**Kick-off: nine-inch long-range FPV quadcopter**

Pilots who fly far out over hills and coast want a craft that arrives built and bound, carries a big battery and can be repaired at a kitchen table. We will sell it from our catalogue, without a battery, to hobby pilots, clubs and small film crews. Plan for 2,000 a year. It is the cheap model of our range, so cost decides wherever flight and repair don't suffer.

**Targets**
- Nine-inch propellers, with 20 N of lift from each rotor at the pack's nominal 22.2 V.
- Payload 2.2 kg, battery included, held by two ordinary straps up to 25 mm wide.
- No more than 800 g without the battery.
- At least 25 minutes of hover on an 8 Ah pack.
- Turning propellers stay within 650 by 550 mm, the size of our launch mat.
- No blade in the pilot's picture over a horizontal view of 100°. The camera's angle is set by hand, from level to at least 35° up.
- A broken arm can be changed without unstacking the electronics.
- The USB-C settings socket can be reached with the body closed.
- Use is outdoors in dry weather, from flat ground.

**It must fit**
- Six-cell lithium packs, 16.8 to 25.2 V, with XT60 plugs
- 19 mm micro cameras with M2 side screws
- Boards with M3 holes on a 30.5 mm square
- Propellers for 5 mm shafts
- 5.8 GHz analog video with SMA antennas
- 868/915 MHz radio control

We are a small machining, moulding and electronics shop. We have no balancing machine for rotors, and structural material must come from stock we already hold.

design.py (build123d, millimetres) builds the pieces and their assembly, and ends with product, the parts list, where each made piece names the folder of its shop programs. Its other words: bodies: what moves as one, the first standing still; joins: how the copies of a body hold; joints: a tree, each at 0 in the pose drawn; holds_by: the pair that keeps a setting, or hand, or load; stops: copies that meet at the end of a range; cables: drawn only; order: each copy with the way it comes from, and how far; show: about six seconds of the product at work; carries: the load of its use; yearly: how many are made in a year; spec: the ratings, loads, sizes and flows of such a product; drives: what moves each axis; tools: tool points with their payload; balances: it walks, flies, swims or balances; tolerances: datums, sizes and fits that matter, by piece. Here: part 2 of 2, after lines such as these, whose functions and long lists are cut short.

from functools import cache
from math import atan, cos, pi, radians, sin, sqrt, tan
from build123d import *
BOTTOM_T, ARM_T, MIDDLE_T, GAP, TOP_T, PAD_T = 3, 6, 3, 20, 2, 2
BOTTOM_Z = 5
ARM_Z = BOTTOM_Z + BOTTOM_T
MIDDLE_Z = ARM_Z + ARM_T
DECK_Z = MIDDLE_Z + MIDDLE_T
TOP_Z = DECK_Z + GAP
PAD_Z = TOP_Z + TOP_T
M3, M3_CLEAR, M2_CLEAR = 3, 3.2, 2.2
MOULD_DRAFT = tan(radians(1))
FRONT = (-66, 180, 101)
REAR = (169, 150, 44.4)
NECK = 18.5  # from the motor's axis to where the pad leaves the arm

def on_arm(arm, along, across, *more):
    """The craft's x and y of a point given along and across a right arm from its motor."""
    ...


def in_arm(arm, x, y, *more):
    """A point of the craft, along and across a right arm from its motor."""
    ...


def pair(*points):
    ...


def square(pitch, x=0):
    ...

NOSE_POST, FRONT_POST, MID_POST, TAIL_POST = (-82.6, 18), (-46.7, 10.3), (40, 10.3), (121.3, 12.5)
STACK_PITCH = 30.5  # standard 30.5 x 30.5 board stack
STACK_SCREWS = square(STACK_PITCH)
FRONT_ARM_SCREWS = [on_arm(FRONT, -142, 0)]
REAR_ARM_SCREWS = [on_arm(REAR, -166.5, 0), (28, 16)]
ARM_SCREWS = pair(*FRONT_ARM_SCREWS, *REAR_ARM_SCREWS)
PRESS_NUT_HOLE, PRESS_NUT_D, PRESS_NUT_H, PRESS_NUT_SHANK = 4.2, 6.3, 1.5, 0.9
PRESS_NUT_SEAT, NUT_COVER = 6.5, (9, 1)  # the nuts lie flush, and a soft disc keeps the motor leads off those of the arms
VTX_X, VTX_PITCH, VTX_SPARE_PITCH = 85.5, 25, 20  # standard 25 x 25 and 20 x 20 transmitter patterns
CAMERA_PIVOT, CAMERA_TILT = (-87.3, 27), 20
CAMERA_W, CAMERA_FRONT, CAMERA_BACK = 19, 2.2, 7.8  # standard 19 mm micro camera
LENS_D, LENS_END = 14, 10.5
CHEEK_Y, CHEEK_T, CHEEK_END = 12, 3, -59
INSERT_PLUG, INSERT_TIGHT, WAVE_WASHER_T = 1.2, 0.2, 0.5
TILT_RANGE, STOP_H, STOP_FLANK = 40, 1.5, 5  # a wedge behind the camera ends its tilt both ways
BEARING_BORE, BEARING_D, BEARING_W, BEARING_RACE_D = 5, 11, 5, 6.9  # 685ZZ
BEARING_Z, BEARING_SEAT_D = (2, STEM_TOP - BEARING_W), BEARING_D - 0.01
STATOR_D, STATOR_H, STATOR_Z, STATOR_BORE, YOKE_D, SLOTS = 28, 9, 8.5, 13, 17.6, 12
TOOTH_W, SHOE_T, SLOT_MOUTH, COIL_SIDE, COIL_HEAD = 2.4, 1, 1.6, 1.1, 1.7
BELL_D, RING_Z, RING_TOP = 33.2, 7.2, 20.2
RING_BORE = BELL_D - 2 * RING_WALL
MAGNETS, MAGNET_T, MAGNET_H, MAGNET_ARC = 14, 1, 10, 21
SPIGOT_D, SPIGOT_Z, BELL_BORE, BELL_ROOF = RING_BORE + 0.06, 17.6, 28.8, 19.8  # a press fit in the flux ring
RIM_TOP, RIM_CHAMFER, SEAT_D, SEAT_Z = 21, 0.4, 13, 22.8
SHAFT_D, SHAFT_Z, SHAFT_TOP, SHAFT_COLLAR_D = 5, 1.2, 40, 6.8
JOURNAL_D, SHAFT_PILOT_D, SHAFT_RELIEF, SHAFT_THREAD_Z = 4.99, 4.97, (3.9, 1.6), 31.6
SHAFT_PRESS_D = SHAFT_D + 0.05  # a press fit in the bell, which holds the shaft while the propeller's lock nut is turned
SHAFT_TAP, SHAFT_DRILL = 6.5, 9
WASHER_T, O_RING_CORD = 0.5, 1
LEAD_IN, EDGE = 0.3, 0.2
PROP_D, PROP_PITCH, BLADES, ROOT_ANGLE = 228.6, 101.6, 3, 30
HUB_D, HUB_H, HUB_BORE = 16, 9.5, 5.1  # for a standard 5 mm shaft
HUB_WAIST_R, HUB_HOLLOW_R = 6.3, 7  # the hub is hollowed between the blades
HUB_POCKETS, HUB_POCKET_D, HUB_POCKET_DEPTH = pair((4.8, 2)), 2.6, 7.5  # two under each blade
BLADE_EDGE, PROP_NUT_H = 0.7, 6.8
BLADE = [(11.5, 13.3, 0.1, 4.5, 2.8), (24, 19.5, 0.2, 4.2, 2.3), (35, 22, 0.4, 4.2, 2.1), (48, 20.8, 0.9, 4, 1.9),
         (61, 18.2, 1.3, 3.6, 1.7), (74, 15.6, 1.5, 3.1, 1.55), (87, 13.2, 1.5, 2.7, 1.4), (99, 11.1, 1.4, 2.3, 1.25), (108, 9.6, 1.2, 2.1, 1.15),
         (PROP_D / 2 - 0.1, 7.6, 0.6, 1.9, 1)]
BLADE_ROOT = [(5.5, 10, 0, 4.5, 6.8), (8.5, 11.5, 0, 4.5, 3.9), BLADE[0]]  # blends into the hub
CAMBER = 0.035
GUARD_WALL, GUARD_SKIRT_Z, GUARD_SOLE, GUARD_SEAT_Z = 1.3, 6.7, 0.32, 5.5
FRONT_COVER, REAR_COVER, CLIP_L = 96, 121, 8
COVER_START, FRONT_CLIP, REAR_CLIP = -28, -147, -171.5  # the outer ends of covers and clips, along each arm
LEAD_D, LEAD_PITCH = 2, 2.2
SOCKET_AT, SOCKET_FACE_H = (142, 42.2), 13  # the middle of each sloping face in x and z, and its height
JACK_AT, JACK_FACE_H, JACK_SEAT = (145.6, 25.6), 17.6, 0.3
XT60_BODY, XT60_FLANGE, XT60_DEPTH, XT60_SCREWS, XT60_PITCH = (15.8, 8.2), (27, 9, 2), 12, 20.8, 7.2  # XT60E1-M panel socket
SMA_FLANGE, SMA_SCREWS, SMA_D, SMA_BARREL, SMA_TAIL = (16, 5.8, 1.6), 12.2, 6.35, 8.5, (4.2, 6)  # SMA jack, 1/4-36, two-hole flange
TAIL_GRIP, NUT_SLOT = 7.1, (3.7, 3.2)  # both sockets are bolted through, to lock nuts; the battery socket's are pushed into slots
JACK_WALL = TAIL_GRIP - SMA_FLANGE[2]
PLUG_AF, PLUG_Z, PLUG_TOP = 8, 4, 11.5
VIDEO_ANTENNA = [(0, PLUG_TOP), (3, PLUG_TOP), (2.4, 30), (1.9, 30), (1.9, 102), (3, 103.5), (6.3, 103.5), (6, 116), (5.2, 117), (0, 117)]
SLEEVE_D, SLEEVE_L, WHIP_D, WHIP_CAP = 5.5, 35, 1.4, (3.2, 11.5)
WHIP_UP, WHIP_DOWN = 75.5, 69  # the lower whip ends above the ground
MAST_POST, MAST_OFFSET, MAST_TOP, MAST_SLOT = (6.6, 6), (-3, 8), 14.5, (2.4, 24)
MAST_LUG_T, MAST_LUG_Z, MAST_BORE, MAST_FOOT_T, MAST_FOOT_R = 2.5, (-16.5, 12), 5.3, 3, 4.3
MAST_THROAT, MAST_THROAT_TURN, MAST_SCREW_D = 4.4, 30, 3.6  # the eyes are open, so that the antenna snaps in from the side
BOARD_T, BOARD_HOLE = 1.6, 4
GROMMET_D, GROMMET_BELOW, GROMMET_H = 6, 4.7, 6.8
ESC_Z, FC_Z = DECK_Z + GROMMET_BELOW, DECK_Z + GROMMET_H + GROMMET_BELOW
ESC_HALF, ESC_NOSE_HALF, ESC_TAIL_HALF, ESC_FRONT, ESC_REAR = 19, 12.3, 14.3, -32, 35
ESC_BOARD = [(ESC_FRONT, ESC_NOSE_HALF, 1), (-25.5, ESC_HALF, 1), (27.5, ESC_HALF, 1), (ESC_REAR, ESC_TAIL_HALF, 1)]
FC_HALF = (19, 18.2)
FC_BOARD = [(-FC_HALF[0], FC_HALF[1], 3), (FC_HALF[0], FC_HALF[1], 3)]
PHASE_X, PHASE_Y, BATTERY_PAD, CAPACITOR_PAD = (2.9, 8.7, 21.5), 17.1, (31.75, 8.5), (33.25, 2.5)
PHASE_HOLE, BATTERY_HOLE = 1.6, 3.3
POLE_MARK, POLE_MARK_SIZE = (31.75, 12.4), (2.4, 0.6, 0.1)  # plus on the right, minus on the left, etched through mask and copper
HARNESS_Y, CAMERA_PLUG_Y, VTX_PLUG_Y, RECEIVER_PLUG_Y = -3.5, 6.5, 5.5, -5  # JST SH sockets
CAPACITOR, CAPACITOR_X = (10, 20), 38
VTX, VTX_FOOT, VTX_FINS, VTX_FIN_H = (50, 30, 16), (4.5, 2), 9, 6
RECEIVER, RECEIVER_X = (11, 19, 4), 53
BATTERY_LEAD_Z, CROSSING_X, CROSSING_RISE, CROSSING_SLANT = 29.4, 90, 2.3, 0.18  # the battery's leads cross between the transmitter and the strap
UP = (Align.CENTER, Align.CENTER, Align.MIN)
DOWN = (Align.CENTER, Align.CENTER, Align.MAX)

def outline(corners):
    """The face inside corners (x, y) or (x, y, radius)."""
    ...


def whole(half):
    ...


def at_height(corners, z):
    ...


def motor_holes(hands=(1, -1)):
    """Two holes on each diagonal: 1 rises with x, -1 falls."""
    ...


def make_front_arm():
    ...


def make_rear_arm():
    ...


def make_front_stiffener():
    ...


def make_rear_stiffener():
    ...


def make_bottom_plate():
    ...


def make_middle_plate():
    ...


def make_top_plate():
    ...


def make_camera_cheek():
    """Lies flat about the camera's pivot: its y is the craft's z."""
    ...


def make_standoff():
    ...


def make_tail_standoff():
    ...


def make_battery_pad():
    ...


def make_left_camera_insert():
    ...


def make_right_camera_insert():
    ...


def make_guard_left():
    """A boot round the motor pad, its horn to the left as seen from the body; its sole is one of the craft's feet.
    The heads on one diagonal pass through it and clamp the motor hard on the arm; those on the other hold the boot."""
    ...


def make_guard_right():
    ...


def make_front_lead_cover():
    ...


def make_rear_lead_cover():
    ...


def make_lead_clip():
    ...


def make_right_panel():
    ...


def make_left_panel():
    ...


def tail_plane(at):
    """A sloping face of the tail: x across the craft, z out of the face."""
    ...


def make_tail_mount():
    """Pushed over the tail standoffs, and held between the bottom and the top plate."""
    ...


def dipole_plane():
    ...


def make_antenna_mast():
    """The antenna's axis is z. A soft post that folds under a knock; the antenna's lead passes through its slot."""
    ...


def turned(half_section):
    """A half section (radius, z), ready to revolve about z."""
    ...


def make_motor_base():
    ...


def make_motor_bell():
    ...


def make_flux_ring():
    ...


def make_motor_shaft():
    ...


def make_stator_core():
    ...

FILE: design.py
def make_stator_winding():
    inner, outer = YOKE_D / 2 + 0.2, STATOR_D / 2 - SHOE_T - 0.3
    with BuildPart() as coil:
        with BuildSketch(Plane.YZ.offset(inner)):
            with Locations((0, STATOR_Z + STATOR_H / 2)):
                RectangleRounded(TOOTH_W + 2 * COIL_SIDE, STATOR_H + 2 * COIL_HEAD, COIL_HEAD + 0.2)
                Rectangle(TOOTH_W, STATOR_H, mode=Mode.SUBTRACT)
        extrude(amount=outer - inner)
    with BuildPart() as winding:
        with PolarLocations(0, SLOTS):
            add(coil.part)
        with BuildSketch(Plane.XY.offset(STATOR_Z - 0.4)):  # the wire that runs from coil to coil
            Circle(inner + 0.6)
            Circle(inner - 0.8, mode=Mode.SUBTRACT)
        extrude(amount=-1)
    return winding.part


def make_magnet():
    outer = RING_BORE / 2 - 0.02
    with BuildPart() as magnet:
        revolve(turned([(outer - MAGNET_T, SPIGOT_Z - MAGNET_H), (outer, SPIGOT_Z - MAGNET_H), (outer, SPIGOT_Z), (outer - MAGNET_T, SPIGOT_Z)]), Axis.Z, MAGNET_ARC)
    return magnet.part


def blade_line(row, side):
    """Points from the trailing to the leading edge of a blade section: its back (1), its face (-1) or its mean line (0)."""
    radius, chord, lead, height, thickness = row
    angle = min(atan(PROP_PITCH / (2 * pi * radius)), radians(ROOT_ANGLE))
    points = []
    for share, full in ((0, 0), (0.2, 0.45), (0.45, 0.87), (0.7, 1), (0.9, 0.65), (1, 0)):
        along = (share - 0.5) * chord
        rise = 4 * CAMBER * chord * share * (1 - share) + side * (BLADE_EDGE + (thickness - BLADE_EDGE) * full) / 2
        points.append(Vector(radius, lead + along * cos(angle), height + along * sin(angle) + rise))
    return points


def blade_section(row):
    back, face = blade_line(row, 1), blade_line(row, -1)
    return Face(Wire([Edge.make_spline(back), Edge.make_line(back[-1], face[-1]), Edge.make_spline(face[::-1]), Edge.make_line(face[0], back[0])]))


@cache
def make_propeller_ccw():
    with BuildPart() as blade:
        for rows in (BLADE_ROOT, BLADE):
            loft([blade_section(row) for row in rows])
    with BuildPart() as propeller:
        Cone(HUB_D / 2 + MOULD_DRAFT * HUB_H, HUB_D / 2, HUB_H, align=UP, rotation=(0, 0, 60))
        with PolarLocations(HUB_WAIST_R + HUB_HOLLOW_R, BLADES, start_angle=180 / BLADES):
            Cone(HUB_HOLLOW_R - MOULD_DRAFT * HUB_H, HUB_HOLLOW_R, HUB_H, align=UP, mode=Mode.SUBTRACT)
        with PolarLocations(0, BLADES):
            add(blade.part)
        Hole(HUB_BORE / 2)
        with PolarLocations(0, BLADES), Locations(*HUB_POCKETS):
            Cone(HUB_POCKET_D / 2, HUB_POCKET_D / 2 - MOULD_DRAFT * HUB_POCKET_DEPTH, HUB_POCKET_DEPTH, align=UP, mode=Mode.SUBTRACT)
    return propeller.part


def make_propeller_cw():
    other = make_propeller_ccw()
    with BuildPart() as propeller:
        mirror(other, about=Plane.XZ)
    return propeller.part


# ================================================================ boards
def board(half, *lead_holes):
    with BuildPart() as plate:
        extrude(outline(whole(half)), BOARD_T)
        for d, places in ((BOARD_HOLE, STACK_SCREWS), *lead_holes):
            with Locations(*places):
                Hole(d / 2)
    return plate.part


def make_speed_controller():
    plate = board(ESC_BOARD, (BATTERY_HOLE, pair(BATTERY_PAD)), (PHASE_HOLE, pair(*[(way * x, PHASE_Y) for x in PHASE_X for way in (-1, 1)])))
    length, width, depth = POLE_MARK_SIZE
    with BuildPart() as controller:
        add(plate)
        with BuildSketch(Plane.XY.offset(BOARD_T)):
            with Locations(*pair(POLE_MARK)):
                Rectangle(length, width)
            with Locations(POLE_MARK):
                Rectangle(width, length)
        extrude(amount=-depth, mode=Mode.SUBTRACT)
    return controller.part


def make_flight_controller():
    return board(FC_BOARD)


# ================================================================ bought parts
def ring(outer_d, inner_d, height, edge=0):
    with BuildPart() as part:
        Cylinder(outer_d / 2, height, align=UP)
        Hole(inner_d / 2)
        if edge:
            chamfer(part.edges().filter_by(GeomType.CIRCLE), edge)
    return part.part


def make_button_screw(length):
    """ISO 7380 M3."""
    with BuildPart() as screw:
        revolve(turned([(0, -length), (1.15, -length), (1.5, 0.35 - length), (1.5, 0), (2.85, 0), (2.85, 0.3), (1.9, 1.65, 1.6), (0, 1.65)]), Axis.Z)
        with BuildSketch(Plane.XY.offset(1.65)):
            RegularPolygon(1, 6, major_radius=False)
        extrude(amount=-1.1, mode=Mode.SUBTRACT)
    return screw.part


def make_small_screw(length):
    """ISO 7045 M2."""
    with BuildPart() as screw:
        revolve(turned([(0, -length), (0.75, -length), (1, 0.25 - length), (1, 0), (2, 0), (2, 1.6, 0.9), (0, 1.6)]), Axis.Z)
        with BuildSketch(Plane.XY.offset(1.6)):
            Rectangle(2, 0.5)
            Rectangle(0.5, 2)
        extrude(amount=-0.9, mode=Mode.SUBTRACT)
    return screw.part


def make_camera_screw():
    """ISO 4762 M2 x 8: its head passes the nose standoff."""
    with BuildPart() as screw:
        revolve(turned([(0, -8), (0.75, -8), (1, -7.75), (1, 0), (1.9, 0), (1.9, 2, 0.3), (0, 2)]), Axis.Z)
        with BuildSketch(Plane.XY.offset(2)):
            RegularPolygon(0.75, 6, major_radius=False)
        extrude(amount=-1, mode=Mode.SUBTRACT)
    return screw.part


def make_press_nut():
    with BuildPart() as nut:
        Cylinder(PRESS_NUT_D / 2, PRESS_NUT_H, align=UP)
        Cylinder(PRESS_NUT_HOLE / 2, PRESS_NUT_SHANK, align=DOWN)
        Hole(M3 / 2)
    return nut.part


def make_nut_cover():
    with BuildPart() as cover:
        Cylinder(NUT_COVER[0] / 2, NUT_COVER[1], align=UP)
    return cover.part


def make_lock_nut(d, flats, hexagon, height):
    """ISO 10511."""
    collar = 0.95 * flats / 2
    with BuildPart() as nut:
        with BuildSketch():
            RegularPolygon(flats / 2, 6, major_radius=False)
        extrude(amount=hexagon)
        revolve(turned([(0, 0), (collar, 0), (collar, height, d / 5), (0, height)]), Axis.Z)
        Hole(d / 2)
    return nut.part


def make_propeller_nut():
    """DIN 6926 M5."""
    with BuildPart() as nut:
        with BuildSketch():
            RegularPolygon(4, 6, major_radius=False)
        extrude(amount=4.8)
        revolve(turned([(0, 0), (5.9, 0), (5.9, 0.8), (3.8, 1.6), (3.8, PROP_NUT_H, 0.9), (0, PROP_NUT_H)]), Axis.Z)
        Hole(SHAFT_D / 2)
    return nut.part


def make_o_ring():
    with BuildPart() as seal:
        Torus((SHAFT_D + O_RING_CORD) / 2, O_RING_CORD / 2)
    return seal.part


def make_grommet():
    neck, flange = BOARD_HOLE / 2, GROMMET_D / 2
    with BuildPart() as grommet:
        revolve(turned([(M3 / 2, 0), (flange, 0), (flange, GROMMET_BELOW), (neck, GROMMET_BELOW), (neck, GROMMET_BELOW + BOARD_T), (flange - 0.5, GROMMET_BELOW + BOARD_T),
                        (flange - 0.5, GROMMET_H), (M3 / 2, GROMMET_H)]), Axis.Z)
    return grommet.part


def make_camera():
    """Looks along -x from its pivot."""
    lens = [(0, CAMERA_FRONT), (6.6, CAMERA_FRONT), (6.6, 4), (5.6, 4), (5.6, 5), (LENS_D / 2, 5.5), (LENS_D / 2, LENS_END - 0.8), (LENS_D / 2 - 0.8, LENS_END),
            (4.5, LENS_END), (4.5, LENS_END - 0.5), (0, LENS_END + 0.2)]
    with BuildPart() as camera:
        with BuildSketch(Plane.YZ.offset(-CAMERA_FRONT)):
            RectangleRounded(CAMERA_W, CAMERA_W, 1.5)
        extrude(amount=CAMERA_FRONT + CAMERA_BACK)
        revolve(outline([(-x, r) for r, x in lens]), Axis.X)
        with Locations(Plane.XZ.offset(CAMERA_W / 2), Plane.XZ.offset(-CAMERA_W / 2)):
            Hole(1, 5)
    return camera.part


def make_video_transmitter():
    length, width, height = VTX
    with BuildPart() as vtx:
        with BuildSketch(Plane.XY.offset(VTX_FOOT[1])):
            RectangleRounded(length, width, 2)
        extrude(amount=height - VTX_FOOT[1])
        with Locations((0, 0, height)), GridLocations(0, width / VTX_FINS, 1, VTX_FINS - 1):
            Box(length, width / VTX_FINS - 1.2, VTX_FIN_H, align=DOWN, mode=Mode.SUBTRACT)
        with Locations(*square(VTX_PITCH)):
            Cylinder(VTX_FOOT[0] / 2, VTX_FOOT[1], align=UP)
            Hole(1, 5)
        with Locations((length / 2, 0, 6)):  # MMCX socket
            Cylinder(1.8, 3, rotation=(0, 90, 0))
    return vtx.part


def make_receiver():
    with BuildPart() as receiver:
        Box(*RECEIVER, align=UP)
        fillet(receiver.edges().filter_by(Axis.Y), 1)
    return receiver.part


def make_capacitor():
    with BuildPart() as capacitor:
        Cylinder(CAPACITOR[0] / 2, CAPACITOR[1], align=UP)
        fillet(capacitor.edges().filter_by(GeomType.CIRCLE), 0.7)
    return capacitor.part


def make_battery_socket():
    """The flange's face is at z = 0. XT60 polarity: minus at the mouth's bevelled end (+x, the craft's right), plus at its square end."""
    width, height = XT60_BODY
    mouth = [(-6.8, -3.1, 0.5), (4.8, -3.1, 1), (6.8, -1.2, 1), (6.8, 1.2, 1), (4.8, 3.1, 1), (-6.8, 3.1, 0.5)]
    with BuildPart() as socket:
        with BuildSketch():
            SlotOverall(*XT60_FLANGE[:2])
        extrude(amount=-XT60_FLANGE[2])
        with BuildSketch(Plane.XY.offset(0.8)):
            RectangleRounded(width, height, 2)
        extrude(amount=-XT60_DEPTH - 0.8)
        extrude(at_height(mouth, 0.8), -8, mode=Mode.SUBTRACT)
        with GridLocations(XT60_SCREWS, 0, 2, 1):
            Hole(1.25)
        with GridLocations(XT60_PITCH, 0, 2, 1):
            Hole(1.75)
    return socket.part


def make_socket_pin():
    with BuildPart() as pin:
        revolve(turned([(0, -XT60_DEPTH - 3), (1.75, -XT60_DEPTH - 3), (1.75, -0.5, 0.8), (0, -0.5)]), Axis.Z)
    return pin.part


def make_antenna_jack():
    with BuildPart() as jack:
        with BuildSketch():
            SlotOverall(*SMA_FLANGE[:2])
        extrude(amount=SMA_FLANGE[2])
        Cylinder(SMA_D / 2, SMA_BARREL, align=UP)
        Cylinder(SMA_TAIL[0] / 2, SMA_TAIL[1], align=DOWN)
        with GridLocations(SMA_SCREWS, 0, 2, 1):
            Hole(1.25)
    return jack.part


def make_antenna_plug():
    with BuildPart() as plug:
        with BuildSketch(Plane.XY.offset(PLUG_Z + 2)):
            RegularPolygon(PLUG_AF / 2, 6, major_radius=False)
        extrude(amount=PLUG_TOP - PLUG_Z - 2)
        with Locations((0, 0, PLUG_Z)):
            Cylinder(PLUG_AF / 2 - 0.1, 2, align=UP)
        Cylinder(SMA_D / 2, SMA_BARREL, align=UP, mode=Mode.SUBTRACT)
    return plug.part


def make_video_antenna():
    with BuildPart() as antenna:
        revolve(turned(VIDEO_ANTENNA), Axis.Z)
    return antenna.part


def make_dipole():
    def half(length, way):
        cap, cap_l = WHIP_CAP
        return [(r, way * z) for r, z in ((SLEEVE_D / 2, SLEEVE_L / 2 - 0.5), (WHIP_D / 2, SLEEVE_L / 2 + 1), (WHIP_D / 2, length - cap_l), (cap / 2, length - cap_l + 1),
                                          (cap / 2, length - 3), (1, length), (0, length))]
    with BuildPart() as dipole:
        revolve(turned(half(WHIP_DOWN, -1)[::-1] + half(WHIP_UP, 1)), Axis.Z)
    return dipole.part


# ================================================================ places
# name, arm, side, way of turning seen from above (1: anticlockwise)
ROTORS = [("front left", FRONT, -1, 1), ("front right", FRONT, 1, -1), ("rear left", REAR, -1, -1), ("rear right", REAR, 1, 1)]


def arm_place(arm, side, z, along=0):
    x, y = on_arm(arm, along, 0)
    return Location((x, side * y, z), (0, 0, side * arm[2]))


def plate_place(arm, side):
    """The right arms lie as cut; the left ones are turned over."""
    return arm_place(arm, side, ARM_Z) * (Location() if side > 0 else Location((0, 0, ARM_T), (180, 0, 0)))


MOTORS = [arm_place(arm, side, MIDDLE_Z) for _, arm, side, _ in ROTORS]
GUARD_HANDS = (-1, 1, 1, -1)  # 1: left-hand
SPINDLES = [Location(motor.position) for motor in MOTORS]
HEAD_DOWN = Rot(180, 0, 0)
CAMERA = Location((CAMERA_PIVOT[0], 0, CAMERA_PIVOT[1]), (0, CAMERA_TILT, 0))
NOSE = Location((CAMERA_PIVOT[0], 0, CAMERA_PIVOT[1]), (90, 0, 0))  # z runs to the left
SOCKET, JACK = tail_plane(SOCKET_AT).location, tail_plane(JACK_AT).location
TOP_SCREWS = [place for place in pair(NOSE_POST, FRONT_POST, MID_POST, TAIL_POST) if place != (TAIL_POST[0], -TAIL_POST[1])]

if __name__ == "__main__":
    front_arm, rear_arm, cheek = make_front_arm(), make_rear_arm(), make_camera_cheek()
    front_stiffener, rear_stiffener = make_front_stiffener(), make_rear_stiffener()
    post, tail_post, guard_left, guard_right = make_standoff(), make_tail_standoff(), make_guard_left(), make_guard_right()
    front_cover, rear_cover, clip = make_front_lead_cover(), make_rear_lead_cover(), make_lead_clip()
    base, bell, flux_ring, shaft = make_motor_base(), make_motor_bell(), make_flux_ring(), make_motor_shaft()
    core, winding, magnet, o_ring = make_stator_core(), make_stator_winding(), make_magnet(), make_o_ring()
    outer_ring, inner_ring = ring(BEARING_D, BEARING_RACE_D + 0.4, BEARING_W, EDGE), ring(BEARING_RACE_D, BEARING_BORE, BEARING_W, EDGE)
    washer = ring(7, M3_CLEAR, WASHER_T)
    ccw, cw, prop_nut = make_propeller_ccw(), make_propeller_cw(), make_propeller_nut()
    screw = {length: make_button_screw(length) for length in (6, 8, 10, 12, 20, 30)}
    camera_screw, wave_washer, vtx_screw = make_camera_screw(), ring(5, M2_CLEAR, WAVE_WASHER_T), make_small_screw(6)
    tail_screw, tail_nut, nut_cover = make_small_screw(10), make_lock_nut(2, 4, 1.6, 2.2), make_nut_cover()
    press_nut, stack_nut, grommet, pin = make_press_nut(), make_lock_nut(M3, 5.5, 2.4, 4), make_grommet(), make_socket_pin()
    assembly = Compound(children=[
        Pos(0, 0, BOTTOM_Z) * make_bottom_plate(),  # Bottom plate-1
        *[plate_place(FRONT, side) * front_arm for side in (-1, 1)],  # Front arm
        *[plate_place(REAR, side) * rear_arm for side in (-1, 1)],  # Rear arm
        *[arm_place(FRONT, side, MIDDLE_Z) * front_stiffener for side in (-1, 1)],  # Front stiffener
        *[arm_place(REAR, side, MIDDLE_Z) * rear_stiffener for side in (-1, 1)],  # Rear stiffener
        Pos(0, 0, MIDDLE_Z) * make_middle_plate(),  # Middle plate-1
        *[Pos(x, y, DECK_Z - PRESS_NUT_H) * press_nut for x, y in ARM_SCREWS + STACK_SCREWS],  # Press nut
        *[Pos(x, y, BOTTOM_Z) * HEAD_DOWN * screw[12] for x, y in ARM_SCREWS],  # Arm screw
        *[Pos(x, y, DECK_Z) * nut_cover for x, y in ARM_SCREWS],  # Nut cover
        *[Pos(x, y, BOTTOM_Z) * HEAD_DOWN * screw[30] for x, y in STACK_SCREWS],  # Stack screw
        *[Pos(x, y, DECK_Z) * post for x, y in pair(NOSE_POST, FRONT_POST, MID_POST)],  # Standoff
        *[Pos(x, y, ARM_Z) * tail_post for x, y in pair(TAIL_POST)],  # Tail standoff
        *[Pos(x, y, BOTTOM_Z) * HEAD_DOWN * screw[20] for x, y in pair(FRONT_POST, MID_POST)],  # Root screw
        *[Pos(x, y, MIDDLE_Z) * HEAD_DOWN * screw[8] for x, y in pair(NOSE_POST)],  # Plate screw
        *[Pos(x, y, BOTTOM_Z) * HEAD_DOWN * screw[8] for x, y in pair(TAIL_POST)],  # Plate screw
        *[Pos(x, y, PAD_Z) * screw[8] for x, y in TOP_SCREWS],  # Plate screw
        Pos(0, 0, TOP_Z) * make_top_plate(),  # Top plate-1
        Pos(0, 0, PAD_Z) * make_battery_pad(),  # Battery pad-1
        Pos(0, 0, 0) * make_left_panel(),  # Left panel-1
        Pos(0, 0, 0) * make_right_panel(),  # Right panel-1
        NOSE * Pos(0, 0, CHEEK_Y) * make_left_camera_insert(),  # Left camera insert-1
        NOSE * Pos(0, 0, -CHEEK_Y) * make_right_camera_insert(),  # Right camera insert-1
        *[NOSE * Pos(0, 0, z) * cheek for z in (CHEEK_Y, -CHEEK_Y - CHEEK_T)],  # Camera cheek
        CAMERA * make_camera(),  # Camera-1
        *[NOSE * Rot(turn, 0, 0) * Pos(0, 0, CHEEK_Y + INSERT_PLUG) * wave_washer for turn in (0, 180)],  # Camera washer
        *[NOSE * Rot(turn, 0, 0) * Pos(0, 0, CHEEK_Y + INSERT_PLUG + WAVE_WASHER_T) * camera_screw for turn in (0, 180)],  # Camera screw
        *[MOTORS[k] * Pos(0, 0, -MIDDLE_Z) * guard_left for k in (1, 2)],  # Left-hand guard
        *[MOTORS[k] * Pos(0, 0, -MIDDLE_Z) * guard_right for k in (0, 3)],  # Right-hand guard
        *[motor * Pos(x, y, -ARM_T) * HEAD_DOWN * screw[10] for motor, hand in zip(MOTORS, GUARD_HANDS) for x, y in motor_holes([hand])],  # Motor screw
        *[motor * Pos(x, y, GUARD_SEAT_Z - MIDDLE_Z) * HEAD_DOWN * screw[12] for motor, hand in zip(MOTORS, GUARD_HANDS) for x, y in motor_holes([-hand])],  # Guard screw
        *[motor * base for motor in MOTORS],  # Motor base
        *[motor * core for motor in MOTORS],  # Stator core
        *[motor * winding for motor in MOTORS],  # Stator winding
        *[spindle * Pos(0, 0, z) * outer_ring for spindle in SPINDLES for z in BEARING_Z],  # Bearing outer ring
        *[spindle * Pos(0, 0, z) * inner_ring for spindle in SPINDLES for z in BEARING_Z],  # Bearing inner ring
        *[spindle * shaft for spindle in SPINDLES],  # Motor shaft
        *[spindle * bell for spindle in SPINDLES],  # Motor bell
        *[spindle * flux_ring for spindle in SPINDLES],  # Flux ring
        *[spindle * Rot(0, 0, 360 * (k + 0.5) / MAGNETS - MAGNET_ARC / 2) * magnet for spindle in SPINDLES for k in range(MAGNETS)],  # Magnet
        *[spindle * Pos(0, 0, (SHAFT_Z + BEARING_Z[0]) / 2) * o_ring for spindle in SPINDLES],  # Shaft O-ring
        *[spindle * Pos(0, 0, SHAFT_Z - WASHER_T) * washer for spindle in SPINDLES],  # Shaft washer
        *[spindle * Pos(0, 0, SHAFT_Z - WASHER_T) * HEAD_DOWN * screw[6] for spindle in SPINDLES],  # Shaft screw
        *[SPINDLES[k] * Pos(0, 0, SEAT_Z) * ccw for k in (0, 3)],  # Propeller CCW
        *[SPINDLES[k] * Pos(0, 0, SEAT_Z) * cw for k in (1, 2)],  # Propeller CW
        *[spindle * Pos(0, 0, SEAT_Z + HUB_H) * prop_nut for spindle in SPINDLES],  # Propeller nut
        *[arm_place(FRONT, side, DECK_Z, COVER_START) * front_cover for side in (-1, 1)],  # Front lead cover
        *[arm_place(REAR, side, DECK_Z, COVER_START) * rear_cover for side in (-1, 1)],  # Rear lead cover
        *[arm_place(arm, side, DECK_Z, along) * clip for arm, along in ((FRONT, FRONT_CLIP), (REAR, REAR_CLIP)) for side in (-1, 1)],  # Lead clip
        Pos(0, 0, ESC_Z) * make_speed_controller(),  # Speed controller-1
        Pos(0, 0, FC_Z) * make_flight_controller(),  # Flight controller-1
        *[Pos(x, y, z - GROMMET_BELOW) * grommet for z in (ESC_Z, FC_Z) for x, y in STACK_SCREWS],  # Grommet
        *[Pos(x, y, DECK_Z + 2 * GROMMET_H) * stack_nut for x, y in STACK_SCREWS],  # Stack nut
        Location((CAPACITOR_X, 0, DECK_Z + CAPACITOR[0] / 2), (0, 90, 0)) * make_capacitor(),  # Capacitor-1
        Pos(VTX_X, 0, ARM_Z) * make_video_transmitter(),  # Video transmitter-1
        *[Pos(x, y, BOTTOM_Z) * HEAD_DOWN * vtx_screw for x, y in square(VTX_PITCH, VTX_X)],  # Transmitter screw
        Pos(RECEIVER_X, 0, ARM_Z) * make_receiver(),  # Receiver-1
        Pos(0, 0, 0) * make_tail_mount(),  # Tail mount-1

        SOCKET * make_battery_socket(),  # Battery socket-1
        *[SOCKET * Pos(side * XT60_PITCH / 2, 0, 0) * pin for side in (-1, 1)],  # Socket pin
        JACK * make_antenna_jack(),  # Antenna jack-1
        *[SOCKET * Pos(side * XT60_SCREWS / 2, 0, 0) * tail_screw for side in (-1, 1)],  # Socket screw
        *[SOCKET * Pos(side * XT60_SCREWS / 2, 0, -TAIL_GRIP) * HEAD_DOWN * tail_nut for side in (-1, 1)],  # Socket nut
        *[JACK * Pos(side * SMA_SCREWS / 2, 0, SMA_FLANGE[2]) * tail_screw for side in (-1, 1)],  # Jack screw
        *[JACK * Pos(side * SMA_SCREWS / 2, 0, -JACK_WALL) * Rot(180, 0, 90) * tail_nut for side in (-1, 1)],  # Jack nut
        JACK * make_antenna_plug(),  # Antenna plug-1
        JACK * make_video_antenna(),  # Video antenna-1
        dipole_plane().location * make_antenna_mast(),  # Antenna mast-1
        Pos(TAIL_POST[0], -TAIL_POST[1], PAD_Z + MAST_FOOT_T) * screw[10],  # Mast screw-1
        dipole_plane().location * make_dipole(),  # Receiver antenna-1
    ])

CARBON = {"material": "phenolic laminate", "finish": "#303032 plastic"}
BLACK, PAINTED, ANODISED = "#1f1f21 plastic", "#2c2c2f paint", "#2c2c2f anodised"
VIDEO_ANTENNA_UNIT, SOCKET_UNIT = "5.8 GHz RHCP antenna, 115 mm, SMA plug", "XT60E1-M panel socket, 60 A"
STATOR_UNIT = "wound stator 2809, 12 slots, 800 rpm/V, 25.2 V 38 A"
PIECES = {
    "Bottom plate": {"folder": "bottom_plate", **CARBON},
    "Middle plate": {"folder": "middle_plate", **CARBON},
    "Top plate": {"folder": "top_plate", **CARBON},
    "Front arm": {"folder": "front_arm", **CARBON},
    "Rear arm": {"folder": "rear_arm", **CARBON},
    "Front stiffener": {"folder": "front_stiffener", **CARBON},
    "Rear stiffener": {"folder": "rear_stiffener", **CARBON},
    "Camera cheek": {"folder": "camera_cheek", **CARBON},
    "Standoff": {"folder": "standoff", "material": "aluminium 6061-T6", "finish": "#55555a anodised"},
    "Tail standoff": {"folder": "tail_standoff", "material": "aluminium 6061-T6", "finish": "#55555a anodised"},
    "Battery pad": {"folder": "battery_pad", "material": "rubber EPDM", "finish": "#38383a rubber"},
    "Left panel": {"folder": "left_panel", "material": "PC-ABS", "finish": BLACK},
    "Right panel": {"folder": "right_panel", "material": "PC-ABS", "finish": BLACK},
    "Left camera insert": {"folder": "left_camera_insert", "material": "TPU", "finish": BLACK},
    "Right camera insert": {"folder": "right_camera_insert", "material": "TPU", "finish": BLACK},
    "Left-hand guard": {"folder": "guard_left", "material": "TPU", "finish": BLACK},
    "Right-hand guard": {"folder": "guard_right", "material": "TPU", "finish": BLACK},
    "Front lead cover": {"folder": "front_lead_cover", "material": "PVC", "finish": BLACK},
    "Rear lead cover": {"folder": "rear_lead_cover", "material": "PVC", "finish": BLACK},
    "Tail mount": {"folder": "tail_mount", "material": "TPU", "finish": BLACK},
    "Antenna mast": {"folder": "antenna_mast", "material": "TPU", "finish": BLACK},
    "Motor base": {"folder": "motor_base", "material": "aluminium 6061-T6", "finish": ANODISED},
    "Motor bell": {"folder": "motor_bell", "material": "aluminium 6061-T6", "finish": ANODISED},
    "Flux ring": {"folder": "flux_ring", "material": "mild steel S235", "finish": PAINTED},
    "Motor shaft": {"folder": "motor_shaft", "material": "stainless steel 420", "finish": "stainless steel",
                    "threads": [{"male": True, "d": SHAFT_D, "pitch": 0.8, "from": [0, 0, SHAFT_TOP], "to": [0, 0, SHAFT_THREAD_Z]},
                                {"male": False, "d": M3, "pitch": 0.5, "from": [0, 0, SHAFT_Z], "to": [0, 0, SHAFT_Z + SHAFT_TAP]}]},
    "Propeller CCW": {"folder": "propeller_ccw", "material": "PA6-GF30", "finish": "#58585b plastic"},
    "Propeller CW": {"folder": "propeller_cw", "material": "PA6-GF30", "finish": "#58585b plastic"},
    "Speed controller": {"folder": "speed_controller", "material": "FR4", "finish": "black plastic"},
    "Flight controller": {"folder": "flight_controller", "material": "FR4", "finish": "black plastic"},
    "Stator core": {"bought": STATOR_UNIT, "material": "electrical steel M270-35A", "finish": PAINTED, "grams": 17},
    "Stator winding": {"bought": STATOR_UNIT, "material": "copper", "finish": "copper", "grams": 12},
    "Magnet": {"bought": "arc magnet N52H 10 x 5.5 x 1", "material": "steel", "finish": "nickel", "grams": 0.41},
    "Bearing outer ring": {"bought": "BEARING 685"},
    "Bearing inner ring": {"bought": "BEARING 685"},
    "Shaft O-ring": {"bought": "ORING 5x1"},
    "Shaft washer": {"bought": "ISO7089 M3"},
    "Shaft screw": {"bought": "ISO7380 M3x6"},
    "Plate screw": {"bought": "ISO7380 M3x8", "finish": "zinc steel"},
    "Mast screw": {"bought": "ISO7380 M3x10", "finish": "zinc steel"},
    "Motor screw": {"bought": "ISO7380 M3x10", "finish": "blackened steel"},
    "Guard screw": {"bought": "ISO7380 M3x12", "finish": "blackened steel"},
    "Arm screw": {"bought": "ISO7380 M3x12", "finish": "zinc steel"},
    "Root screw": {"bought": "ISO7380 M3x20", "finish": "zinc steel"},
    "Stack screw": {"bought": "ISO7380 M3x30", "finish": "zinc steel"},
    "Camera screw": {"bought": "ISO4762 M2x8", "finish": "zinc steel"},
    "Camera washer": {"bought": "DIN137 M2"},
    "Transmitter screw": {"bought": "ISO7045 M2x6"},
    "Socket screw": {"bought": "ISO7045 M2x10"},
    "Jack screw": {"bought": "ISO7045 M2x10"},
    "Socket nut": {"bought": "ISO10511 M2"},
    "Jack nut": {"bought": "ISO10511 M2"},
    "Press nut": {"bought": "CLINCH M3"},  # the kind for laminate, whose knurled shank broaches the hole
    "Stack nut": {"bought": "ISO10511 M3"},
    "Propeller nut": {"bought": "flanged nylon-insert lock nut DIN 6926 M5", "material": "steel", "finish": "zinc steel", "grams": 1.8,
                      "threads": [{"male": False, "d": SHAFT_D, "pitch": 0.8, "from": [0, 0, 0], "to": [0, 0, PROP_NUT_H]}]},
    "Lead clip": {"bought": "self-adhesive clip for three 2 mm leads", "material": "PVC", "finish": BLACK, "grams": 0.2},
    "Nut cover": {"bought": "self-adhesive rubber disc 9 x 1", "material": "rubber", "finish": "#1f1f21 rubber", "grams": 0.08},
    "Grommet": {"bought": "silicone damping grommet M3 for 4 mm board holes", "material": "silicone", "finish": "#3a6ea5 rubber", "grams": 0.15},
    "Camera": {"bought": "analog micro FPV camera 19 x 19, 1200 TVL, 5 V 0.5 W", "material": "ABS", "finish": BLACK, "grams": 8,
               "threads": [{"male": False, "d": 2, "pitch": 0.4, "from": [0, side * CAMERA_W / 2, 0], "to": [0, side * (CAMERA_W / 2 - 5), 0]} for side in (-1, 1)]},
    "Video transmitter": {"bought": "5.8 GHz 2.5 W video transmitter with heat sink, 7 to 34 V, 9 W", "material": "aluminium", "finish": ANODISED, "grams": 32,
                          "threads": [{"male": False, "d": 2, "pitch": 0.4, "from": [x, y, 0], "to": [x, y, 5]} for x, y in square(VTX_PITCH)]},
    "Receiver": {"bought": "ELRS 868/915 MHz receiver in shrink sleeve, 5 V 0.5 W", "material": "PVC", "finish": BLACK, "grams": 1.5},
    "Capacitor": {"bought": "low-ESR electrolytic capacitor 470 uF 50 V, 10 x 20", "material": "aluminium", "finish": "#1c2438 plastic", "grams": 2.8},
    "Battery socket": {"bought": SOCKET_UNIT, "material": "PA6", "finish": BLACK, "grams": 3},
    "Socket pin": {"bought": SOCKET_UNIT, "material": "brass", "finish": "gold", "grams": 1.2},
    "Antenna jack": {"bought": "SMA flange jack with coaxial lead to MMCX", "material": "brass", "finish": "gold", "grams": 4,
                     "threads": [{"male": True, "d": SMA_D, "pitch": 0.706, "from": [0, 0, SMA_BARREL], "to": [0, 0, 3]}]},
    "Antenna plug": {"bought": VIDEO_ANTENNA_UNIT, "material": "brass", "finish": "gold", "grams": 2.5,
                     "threads": [{"male": False, "d": SMA_D, "pitch": 0.706, "from": [0, 0, PLUG_Z], "to": [0, 0, SMA_BARREL]}]},
    "Video antenna": {"bought": VIDEO_ANTENNA_UNIT, "material": "PVC", "finish": BLACK, "grams": 6},
    "Receiver antenna": {"bought": "868/915 MHz T dipole antenna with coaxial lead", "material": "PVC", "finish": BLACK, "grams": 3.5},
}


def copies(name, first, last=None):
    return [f"{name}-{k}" for k in range(first, (last or first) + 1)]


def put(names, way, travel):
    return {"put": names, "from": list(way), "travel": travel}


def cable(d, finish, *through):
    """through: a place and the cable's heading there, on the frame unless a body is named first."""
    return {"d": d, "finish": finish, "through": [[body[0] if body else "frame", list(at), list(way)] for *body, at, way in through]}


ABOVE, BELOW, FORWARD, AFT, LEFT, RIGHT = (0, 0, 1), (0, 0, -1), (-1, 0, 0), (1, 0, 0), (0, -1, 0), (0, 1, 0)
TAIL_OUT, DIPOLE_OUT = tail_plane(JACK_AT).z_dir, Plane(dipole_plane().location * Rot(0, 0, -MAST_THROAT_TURN)).y_dir * -1
GUARDS = ["Right-hand guard-1", "Left-hand guard-1", "Left-hand guard-2", "Right-hand guard-2"]
PROPELLERS = ["Propeller CCW-1", "Propeller CW-1", "Propeller CW-2", "Propeller CCW-2"]
NUMBERS, PANELS = (1, 2, 3, 4), [("Left panel-1", -1), ("Right panel-1", 1)]
PANEL_OUT, PANEL_LIFT = 9.5, 4.5  # a panel's catches clear the top plate, and its edge the leads' clips


def magnets(k):
    return copies("Magnet", MAGNETS * (k - 1) + 1, MAGNETS * k)


def rotor_body(k):
    return [*[f"{name}-{k}" for name in ("Motor shaft", "Motor bell", "Flux ring", "Shaft O-ring", "Shaft washer", "Shaft screw", "Propeller nut")],
            *copies("Bearing inner ring", 2 * k - 1, 2 * k), *magnets(k), PROPELLERS[k - 1]]


def motor_joins(k):
    return [[f"Stator core-{k}", f"Motor base-{k}", "glue"], [f"Motor shaft-{k}", f"Motor bell-{k}", "press"], [f"Flux ring-{k}", f"Motor bell-{k}", "press"],
            *[[magnet, f"Flux ring-{k}", "glue"] for magnet in magnets(k)],
            *[[f"Bearing outer ring-{n}", f"Motor base-{k}", "press"] for n in (2 * k - 1, 2 * k)],
            [f"Bearing inner ring-{2 * k}", f"Motor shaft-{k}", "press"],
            [f"Shaft screw-{k}", f"Motor shaft-{k}", "glue"], *[[screw, f"Motor base-{k}", "glue"] for name in ("Motor screw", "Guard screw") for screw in copies(name, 2 * k - 1, 2 * k)]]  # removable thread lock


def motor_steps(k):
    # each rotor is spun and balanced with putty under its rim before it goes in; the shop has no balancing machine
    bearing = lambda n: [f"Bearing outer ring-{n}", f"Bearing inner ring-{n}"]
    return [{"group": f"rotor {k}", "steps": [{"put": [f"Motor bell-{k}"]}, put([f"Motor shaft-{k}"], BELOW, 30), put([f"Flux ring-{k}"], BELOW, 25), put(magnets(k), BELOW, 25)]},
            {"group": f"motor {k}", "steps": [{"put": [f"Motor base-{k}"]}, put(bearing(2 * k - 1), BELOW, 10), put(bearing(2 * k), ABOVE, 10),
                                              put([f"Stator core-{k}", f"Stator winding-{k}"], ABOVE, 15), put([f"@rotor {k}"], ABOVE, 25),
                                              put([f"Shaft O-ring-{k}"], BELOW, 6), put([f"Shaft washer-{k}"], BELOW, 6), put([f"Shaft screw-{k}"], BELOW, 10)]},
            put([f"@motor {k}"], ABOVE, 10), put(copies("Motor screw", 2 * k - 1, 2 * k), BELOW, 20),
            put([GUARDS[k - 1]], BELOW, 15), put(copies("Guard screw", 2 * k - 1, 2 * k), BELOW, 20)]


def motor_lead(arm, side, k):
    """Phase k (-1, 0, 1) from the winding, under cover and clip and over the nuts' covers, to its pad under the speed controller."""
    inward = (-cos(radians(arm[2])), -side * sin(radians(arm[2])), 0)
    lying, front = LEAD_D / 2 + 0.05, arm is FRONT
    on_deck, on_cover, at_pad = DECK_Z + lying, DECK_Z + NUT_COVER[1] + lying, ESC_Z - LEAD_D / 2
    cover, clip, screws, way = (FRONT_COVER, FRONT_CLIP, FRONT_ARM_SCREWS, -1) if front else (REAR_COVER, REAR_CLIP, REAR_ARM_SCREWS, 1)
    nut, pad = in_arm(arm, *screws[0])[0], PHASE_X[1 + way * k]

    def at(along, z):
        x, y = on_arm(arm, along, k * LEAD_PITCH)
        return x, side * y, z
    run = [(-NECK - 1, on_deck), (COVER_START - cover, on_deck), (nut + NUT_COVER[0] / 2, on_cover), (nut - NUT_COVER[0] / 2, on_cover), (clip - CLIP_L, on_deck)]
    if pad > STACK_PITCH / 2:  # straight to the nearest pad
        run += [] if front else [(-188, on_cover)]
        end = [((way * pad, side * PHASE_Y, at_pad), (-way, 0, 0.1))]
    else:  # round the grommet's inner side
        run += [(-163, on_deck)] if front else [(-190, on_cover), (-198, on_cover)]
        lane = STACK_PITCH / 2 - GROMMET_D / 2 - LEAD_PITCH * (0.6 + abs(k))
        end = [((way * STACK_PITCH / 2, side * lane, on_deck), (-way, 0, 0)), ((way * pad, side * PHASE_Y, at_pad), (0, side, 0.3))]
    return cable(LEAD_D, "black rubber", (at(-10, MIDDLE_Z + STATOR_Z - COIL_HEAD), (*inward[:2], -1)), *[(at(*step), inward) for step in run], *end)


def battery_lead(side, finish):
    """side: that of its pad. Plus is the socket's left pin and the speed controller's right pad, so red crosses under black over the transmitter;
    then each runs between the panels' catches and down onto its pad, which the flight controller leaves free."""
    y, z = side * XT60_PITCH / 2, BATTERY_LEAD_Z
    return cable(4.2, finish, ((SOCKET * Pos(-y, 0, -XT60_DEPTH - 3)).position, -TAIL_OUT), ((121, -y, z), FORWARD),
                 ((CROSSING_X, 0, z - side * CROSSING_RISE), (-1, side * CROSSING_SLANT, 0)), ((60, y, z), FORWARD),
                 ((42, side * 4.9, z), (-1, side * 0.15, 0)), ((BATTERY_PAD[0], side * BATTERY_PAD[1], ESC_Z + BOARD_T + 1.7), (-1, side * 0.7, -1.1)))


def wires(colours, *through):
    """Thin wires side by side across the craft, at the 1 mm pitch of a JST SH plug."""
    colours = colours.split()
    return [cable(0.8, f"{colour} rubber", *[(*body, Vector(at) + (0, k - (len(colours) - 1) / 2, 0), way) for *body, at, way in through]) for k, colour in enumerate(colours)]


PLUG_H = 1.5  # a board socket's middle over the board
FC_PLUG_Z, ESC_PLUG_Z = FC_Z + BOARD_T + PLUG_H, ESC_Z + BOARD_T + PLUG_H
# Supply: a 6S pack, 16.8 to 25.2 V, plugs into the XT60 socket (60 A steady, 180 A for seconds); 12 AWG leads carry 12 A in hover, 60 A with all four motors
# at their steady torque (20 A each, at three quarters of the pack's voltage) and 152 A at their peak, to the speed controller, its capacitor and two suppressors.
# Speed controller: four bridges of 40 V switches, each with three 18 AWG leads to one motor (20 A steady, 38 A peak). Its switches shed 5 W at the steady current and 20 W
# at the peak, and need the air of flight; its processors throttle back when they get hot, and the flight controller when the shunts read too much. 10 V for the gate drivers, 3.3 V for its processors.
# Harness, 8 wires: battery voltage (1 A), ground, current signal and the four motor commands, between the two boards.
# Flight controller: 5 V 1 A for camera (3 wires), receiver (4 wires) and a satellite receiver, if one is added (6 wires); 3.3 V for processor, inertial sensor, barometer,
# overlay chip and log memory; battery voltage (0.4 A), video and control to the transmitter (5 wires). Coaxial leads run from transmitter and receiver to their antennas.
# There are no brakes, encoders or stop button: disarming by radio, loss of the link or pulling the battery's plug stops the motors.
CABLES = [
    *[motor_lead(arm, side, k) for _, arm, side, _ in ROTORS for k in (-1, 0, 1)],
    battery_lead(1, "red rubber"), battery_lead(-1, "black rubber"),
    *[cable(0.8, "tin", ((CAPACITOR_X, y, DECK_Z + CAPACITOR[0] / 2), FORWARD), ((ESC_REAR, y, ESC_Z - 0.5), FORWARD), ((x, y, ESC_Z - 0.4), FORWARD))
      for x, y in pair(CAPACITOR_PAD)],
    *wires("white white white white green yellow red black", ((ESC_FRONT + 1, HARNESS_Y, ESC_PLUG_Z), FORWARD), ((ESC_FRONT - 1, HARNESS_Y, ESC_PLUG_Z), FORWARD),
           ((ESC_FRONT - 1 - GROMMET_H / 2, HARNESS_Y, (ESC_PLUG_Z + FC_PLUG_Z) / 2), ABOVE), ((ESC_FRONT - 1, HARNESS_Y, FC_PLUG_Z), AFT), ((-FC_HALF[0] + 1, HARNESS_Y, FC_PLUG_Z), AFT)),
    *wires("yellow black red", ("camera", (CAMERA * Pos(CAMERA_BACK, 0, 4)).position, Plane(CAMERA).x_dir), ((-62, 3, 23), AFT), ((-45, 3, 27), (1, 0, 0.4)),
           ((-FC_HALF[0] + 1, CAMERA_PLUG_Y, FC_PLUG_Z), AFT)),
    *wires("red black yellow black white", ((FC_HALF[0] - 1, VTX_PLUG_Y, FC_PLUG_Z), AFT), ((42, 4, 34.5), AFT), ((53, 10.5, 30), (0.3, 0.2, -1)), ((VTX_X - VTX[0] / 2, 11, 16), AFT)),
    *wires("red black green white", ((FC_HALF[0] - 1, RECEIVER_PLUG_Y, FC_PLUG_Z), AFT), ((42, -4, 34.5), AFT), ((52, -10, 30), (0.2, -0.2, -1)),
           ((RECEIVER_X - 2, -7, ARM_Z + RECEIVER[2]), BELOW)),
    cable(1.8, "black rubber", ((VTX_X + VTX[0] / 2 + 1.5, 0, ARM_Z + 6), AFT), ((128, 0, 14.5), AFT), ((JACK * Pos(0, 0, -SMA_TAIL[1])).position, TAIL_OUT)),
    cable(1.2, "black rubber", ((RECEIVER_X + 3, -4, ARM_Z + RECEIVER[2]), ABOVE), ((64, -11, 27), (1, -0.3, 0.2)), ((90, -14, 32), (1, -0.2, 0.3)), ((101, -18, 37), (1, -0.3, 0.6)),
          ((114, -18.5, 48), (0.6, 0.2, 1)), ((122, -7.5, 61), (0.6, 0, 1)), (dipole_plane().from_local_coords((MAST_OFFSET[0], MAST_OFFSET[1] + 4, 0)), LEFT),
          (dipole_plane().from_local_coords((-1.8, 2, 0)), (0.3, -1, 0))),
]

MOTOR_RPM, MOTOR_THRUST = 800 * 22.2, 20
product = {
    "name": "Nine-inch long-range FPV quadcopter",
    "yearly": 2000,
    "pieces": PIECES,
    "bodies": {"frame": ["Bottom plate-1"], "camera": ["Camera-1", *copies("Camera screw", 1, 2), *copies("Camera washer", 1, 2)], **{f"{name} rotor": rotor_body(k) for k, (name, *_) in zip(NUMBERS, ROTORS)}},
    "joins": [*[join for k in NUMBERS for join in motor_joins(k)],  # the frame's screws take removable thread lock as the motors' do
              *[[nut, "Middle plate-1", "press"] for nut in copies("Press nut", 1, 10)],
              *[[panel, post, "snap"] for k, (panel, _) in enumerate(PANELS) for post in (f"Standoff-{3 + k}", f"Standoff-{5 + k}", f"Tail standoff-{1 + k}")],
              ["Left camera insert-1", "Camera cheek-1", "press"], ["Right camera insert-1", "Camera cheek-2", "press"],
              *[[f"{end} stiffener-{k}", f"{end} arm-{k}", "glue"] for end in ("Front", "Rear") for k in (1, 2)],  # epoxy
              *[[f"{end} lead cover-{k}", f"{end} stiffener-{k}", "glue"] for end in ("Front", "Rear") for k in (1, 2)],  # adhesive tape
              *[[clip, "Middle plate-1", "glue"] for clip in copies("Lead clip", 1, 4)], ["Battery pad-1", "Top plate-1", "glue"],  # self-adhesive
              ["Receiver-1", "Bottom plate-1", "glue"], ["Capacitor-1", "Middle plate-1", "glue"],  # double-sided foam tape
              *[[cover, "Middle plate-1", "glue"] for cover in copies("Nut cover", 1, 6)],  # self-adhesive
              *[["Tail mount-1", post, "press"] for post in copies("Tail standoff", 1, 2)], *[[nut, "Tail mount-1", "press"] for nut in copies("Socket nut", 1, 2)],
              ["Receiver antenna-1", "Antenna mast-1", "snap"]],
    "joints": [*[{"name": f"{name} propeller", "type": "hinge", "on": "frame", "moves": f"{name} rotor", "at": list(spindle.position), "axis": [0, 0, 1]}
                 for (name, *_), spindle in zip(ROTORS, SPINDLES)],
               {"name": "camera tilt", "type": "hinge", "on": "frame", "moves": "camera", "at": list(CAMERA.position), "axis": [0, 1, 0],
                "range": [-CAMERA_TILT, TILT_RANGE - CAMERA_TILT], "holds_by": ["Left camera insert-1", "Camera-1"]}],
    "stops": [{"joint": "camera tilt", "at": end - CAMERA_TILT, "between": ["Camera-1", "Left camera insert-1"]} for end in (0, TILT_RANGE)],
    "drives": [{"joint": f"{name} propeller", "by": [f"Stator core-{k}", magnets(k)[0]], "rated": 0.24, "peak": 0.45, "speed": 6 * MOTOR_RPM, "brake": False}
               for k, (name, *_) in zip(NUMBERS, ROTORS)],
    "tools": [{"on": "Battery pad-1", "at": [50, 0, PAD_Z + PAD_T], "payload_kg": 2.2}],
    "balances": True,
    "cables": CABLES,
    "order": [
        {"put": ["Bottom plate-1"]},
        *[step for end in ("Front", "Rear") for k in (1, 2) for step in (
            {"group": f"{end.lower()} arm {k}", "steps": [{"put": [f"{end} arm-{k}"]}, put([f"{end} stiffener-{k}"], ABOVE, 10)]},
            put([f"@{end.lower()} arm {k}"], ABOVE, 10))],
        {"group": "deck", "steps": [{"put": ["Middle plate-1"]}, put(copies("Press nut", 1, 10), ABOVE, 5)]},
        put(["@deck"], ABOVE, 10), put(copies("Arm screw", 1, 6), BELOW, 20), put(copies("Stack screw", 1, 4), BELOW, 35), put(copies("Nut cover", 1, 6), ABOVE, 5),
        put(copies("Standoff", 1, 6) + copies("Tail standoff", 1, 2), ABOVE, 20), put(copies("Root screw", 1, 4) + copies("Plate screw", 1, 4), BELOW, 25),
        *[step for k in NUMBERS for step in motor_steps(k)],
        put(["Receiver-1"], ABOVE, 35), put(["Video transmitter-1"], ABOVE, 35), put(copies("Transmitter screw", 1, 4), BELOW, 10),
        # the battery's leads are on the socket when it goes in, red on the pin at its square end
        {"group": "tail", "steps": [{"put": ["Tail mount-1"]}, put(["Socket nut-1"], LEFT, 10), put(["Socket nut-2"], RIGHT, 10), put(copies("Jack nut", 1, 2), -TAIL_OUT, 40),
                                    put(["Battery socket-1", *copies("Socket pin", 1, 2)], TAIL_OUT, 20), put(["Antenna jack-1"], TAIL_OUT, 15),
                                    put(copies("Socket screw", 1, 2) + copies("Jack screw", 1, 2), TAIL_OUT, 15)]},
        put(["@tail"], ABOVE, 35),
        # the speed controller takes the motors' and the capacitor's leads before it is lowered, and the battery's from above once it is seated
        {"group": "speed controller", "steps": [{"put": ["Speed controller-1"]}, put(copies("Grommet", 1, 4), BELOW, 8)]},
        put(["@speed controller"], ABOVE, 25), put(["Capacitor-1"], ABOVE, 25),
        {"group": "flight controller", "steps": [{"put": ["Flight controller-1"]}, put(copies("Grommet", 5, 8), BELOW, 8)]},
        put(["@flight controller"], ABOVE, 20), put(copies("Stack nut", 1, 4), ABOVE, 10),
        {"group": "nose", "steps": [{"put": ["Camera-1"]}, put(["Left camera insert-1"], LEFT, 8), put(["Right camera insert-1"], RIGHT, 8),
                                    *[put([f"Camera {name}-{k}"], way, 12) for name in ("washer", "screw") for k, way in ((1, LEFT), (2, RIGHT))],
                                    put(["Camera cheek-1"], LEFT, 8), put(["Camera cheek-2"], RIGHT, 8)]},
        put(["@nose"], ABOVE, 30),
        put(copies("Front lead cover", 1, 2) + copies("Rear lead cover", 1, 2) + copies("Lead clip", 1, 4), ABOVE, 10),
        put(["Top plate-1"], ABOVE, 15), put(copies("Plate screw", 5, 11), ABOVE, 12), put(["Antenna mast-1"], ABOVE, 15), put(["Mast screw-1"], ABOVE, 12),
        # the dipole's lead goes through the mast's slot and the open left side to the receiver; then the panels slide in over the arms, drop and snap on
        *[{"put": [panel], "path": [[0, side * PANEL_OUT, 0], [0, 0, PANEL_LIFT], [40 * cos(radians(REAR[2])), side * 40 * sin(radians(REAR[2])), 0]]} for panel, side in PANELS],
        put(["Receiver antenna-1"], DIPOLE_OUT, 15), put(["Battery pad-1"], ABOVE, 10),
        put(["Antenna plug-1", "Video antenna-1"], TAIL_OUT, 12),
        put(PROPELLERS, ABOVE, 22), put(copies("Propeller nut", 1, 4), ABOVE, 12),
    ],
    "show": [{"move": {"camera tilt": -CAMERA_TILT}, "seconds": 0.7}, {"move": {"camera tilt": 15}, "seconds": 0.8},
             {"move": {f"{name} propeller": way * 360 for name, _, _, way in ROTORS}, "seconds": 1.5},
             {"move": {f"{name} propeller": way * 2520 for name, _, _, way in ROTORS}, "seconds": 3.5, "steady": True}],
    # both of the rotor's press fits are held to H7/js6 on the sizes as drawn
    "tolerances": {name: {"features": [{"at": [d / 2, 0, sum(seat) / 2], "size": size, "ra": ra}]}
                   for name, d, seat, size, ra in (("Motor shaft", SHAFT_PRESS_D, (BELL_ROOF, SEAT_Z), "js6", 0.4), ("Motor bell", SPIGOT_D, (SPIGOT_Z, RING_TOP), "js6", 0.8),
                                                   ("Flux ring", RING_BORE, (SPIGOT_Z, RING_TOP), "H7", 0.8))},
    "carries": [{"on": ["Battery pad-1"], "newtons": 22}],
    "spec": {"grams": 751, "volts": 22.2, "loads": [{"on": f"Motor base-{k}", "newtons": MOTOR_THRUST, "way": list(ABOVE)} for k in NUMBERS]},
}
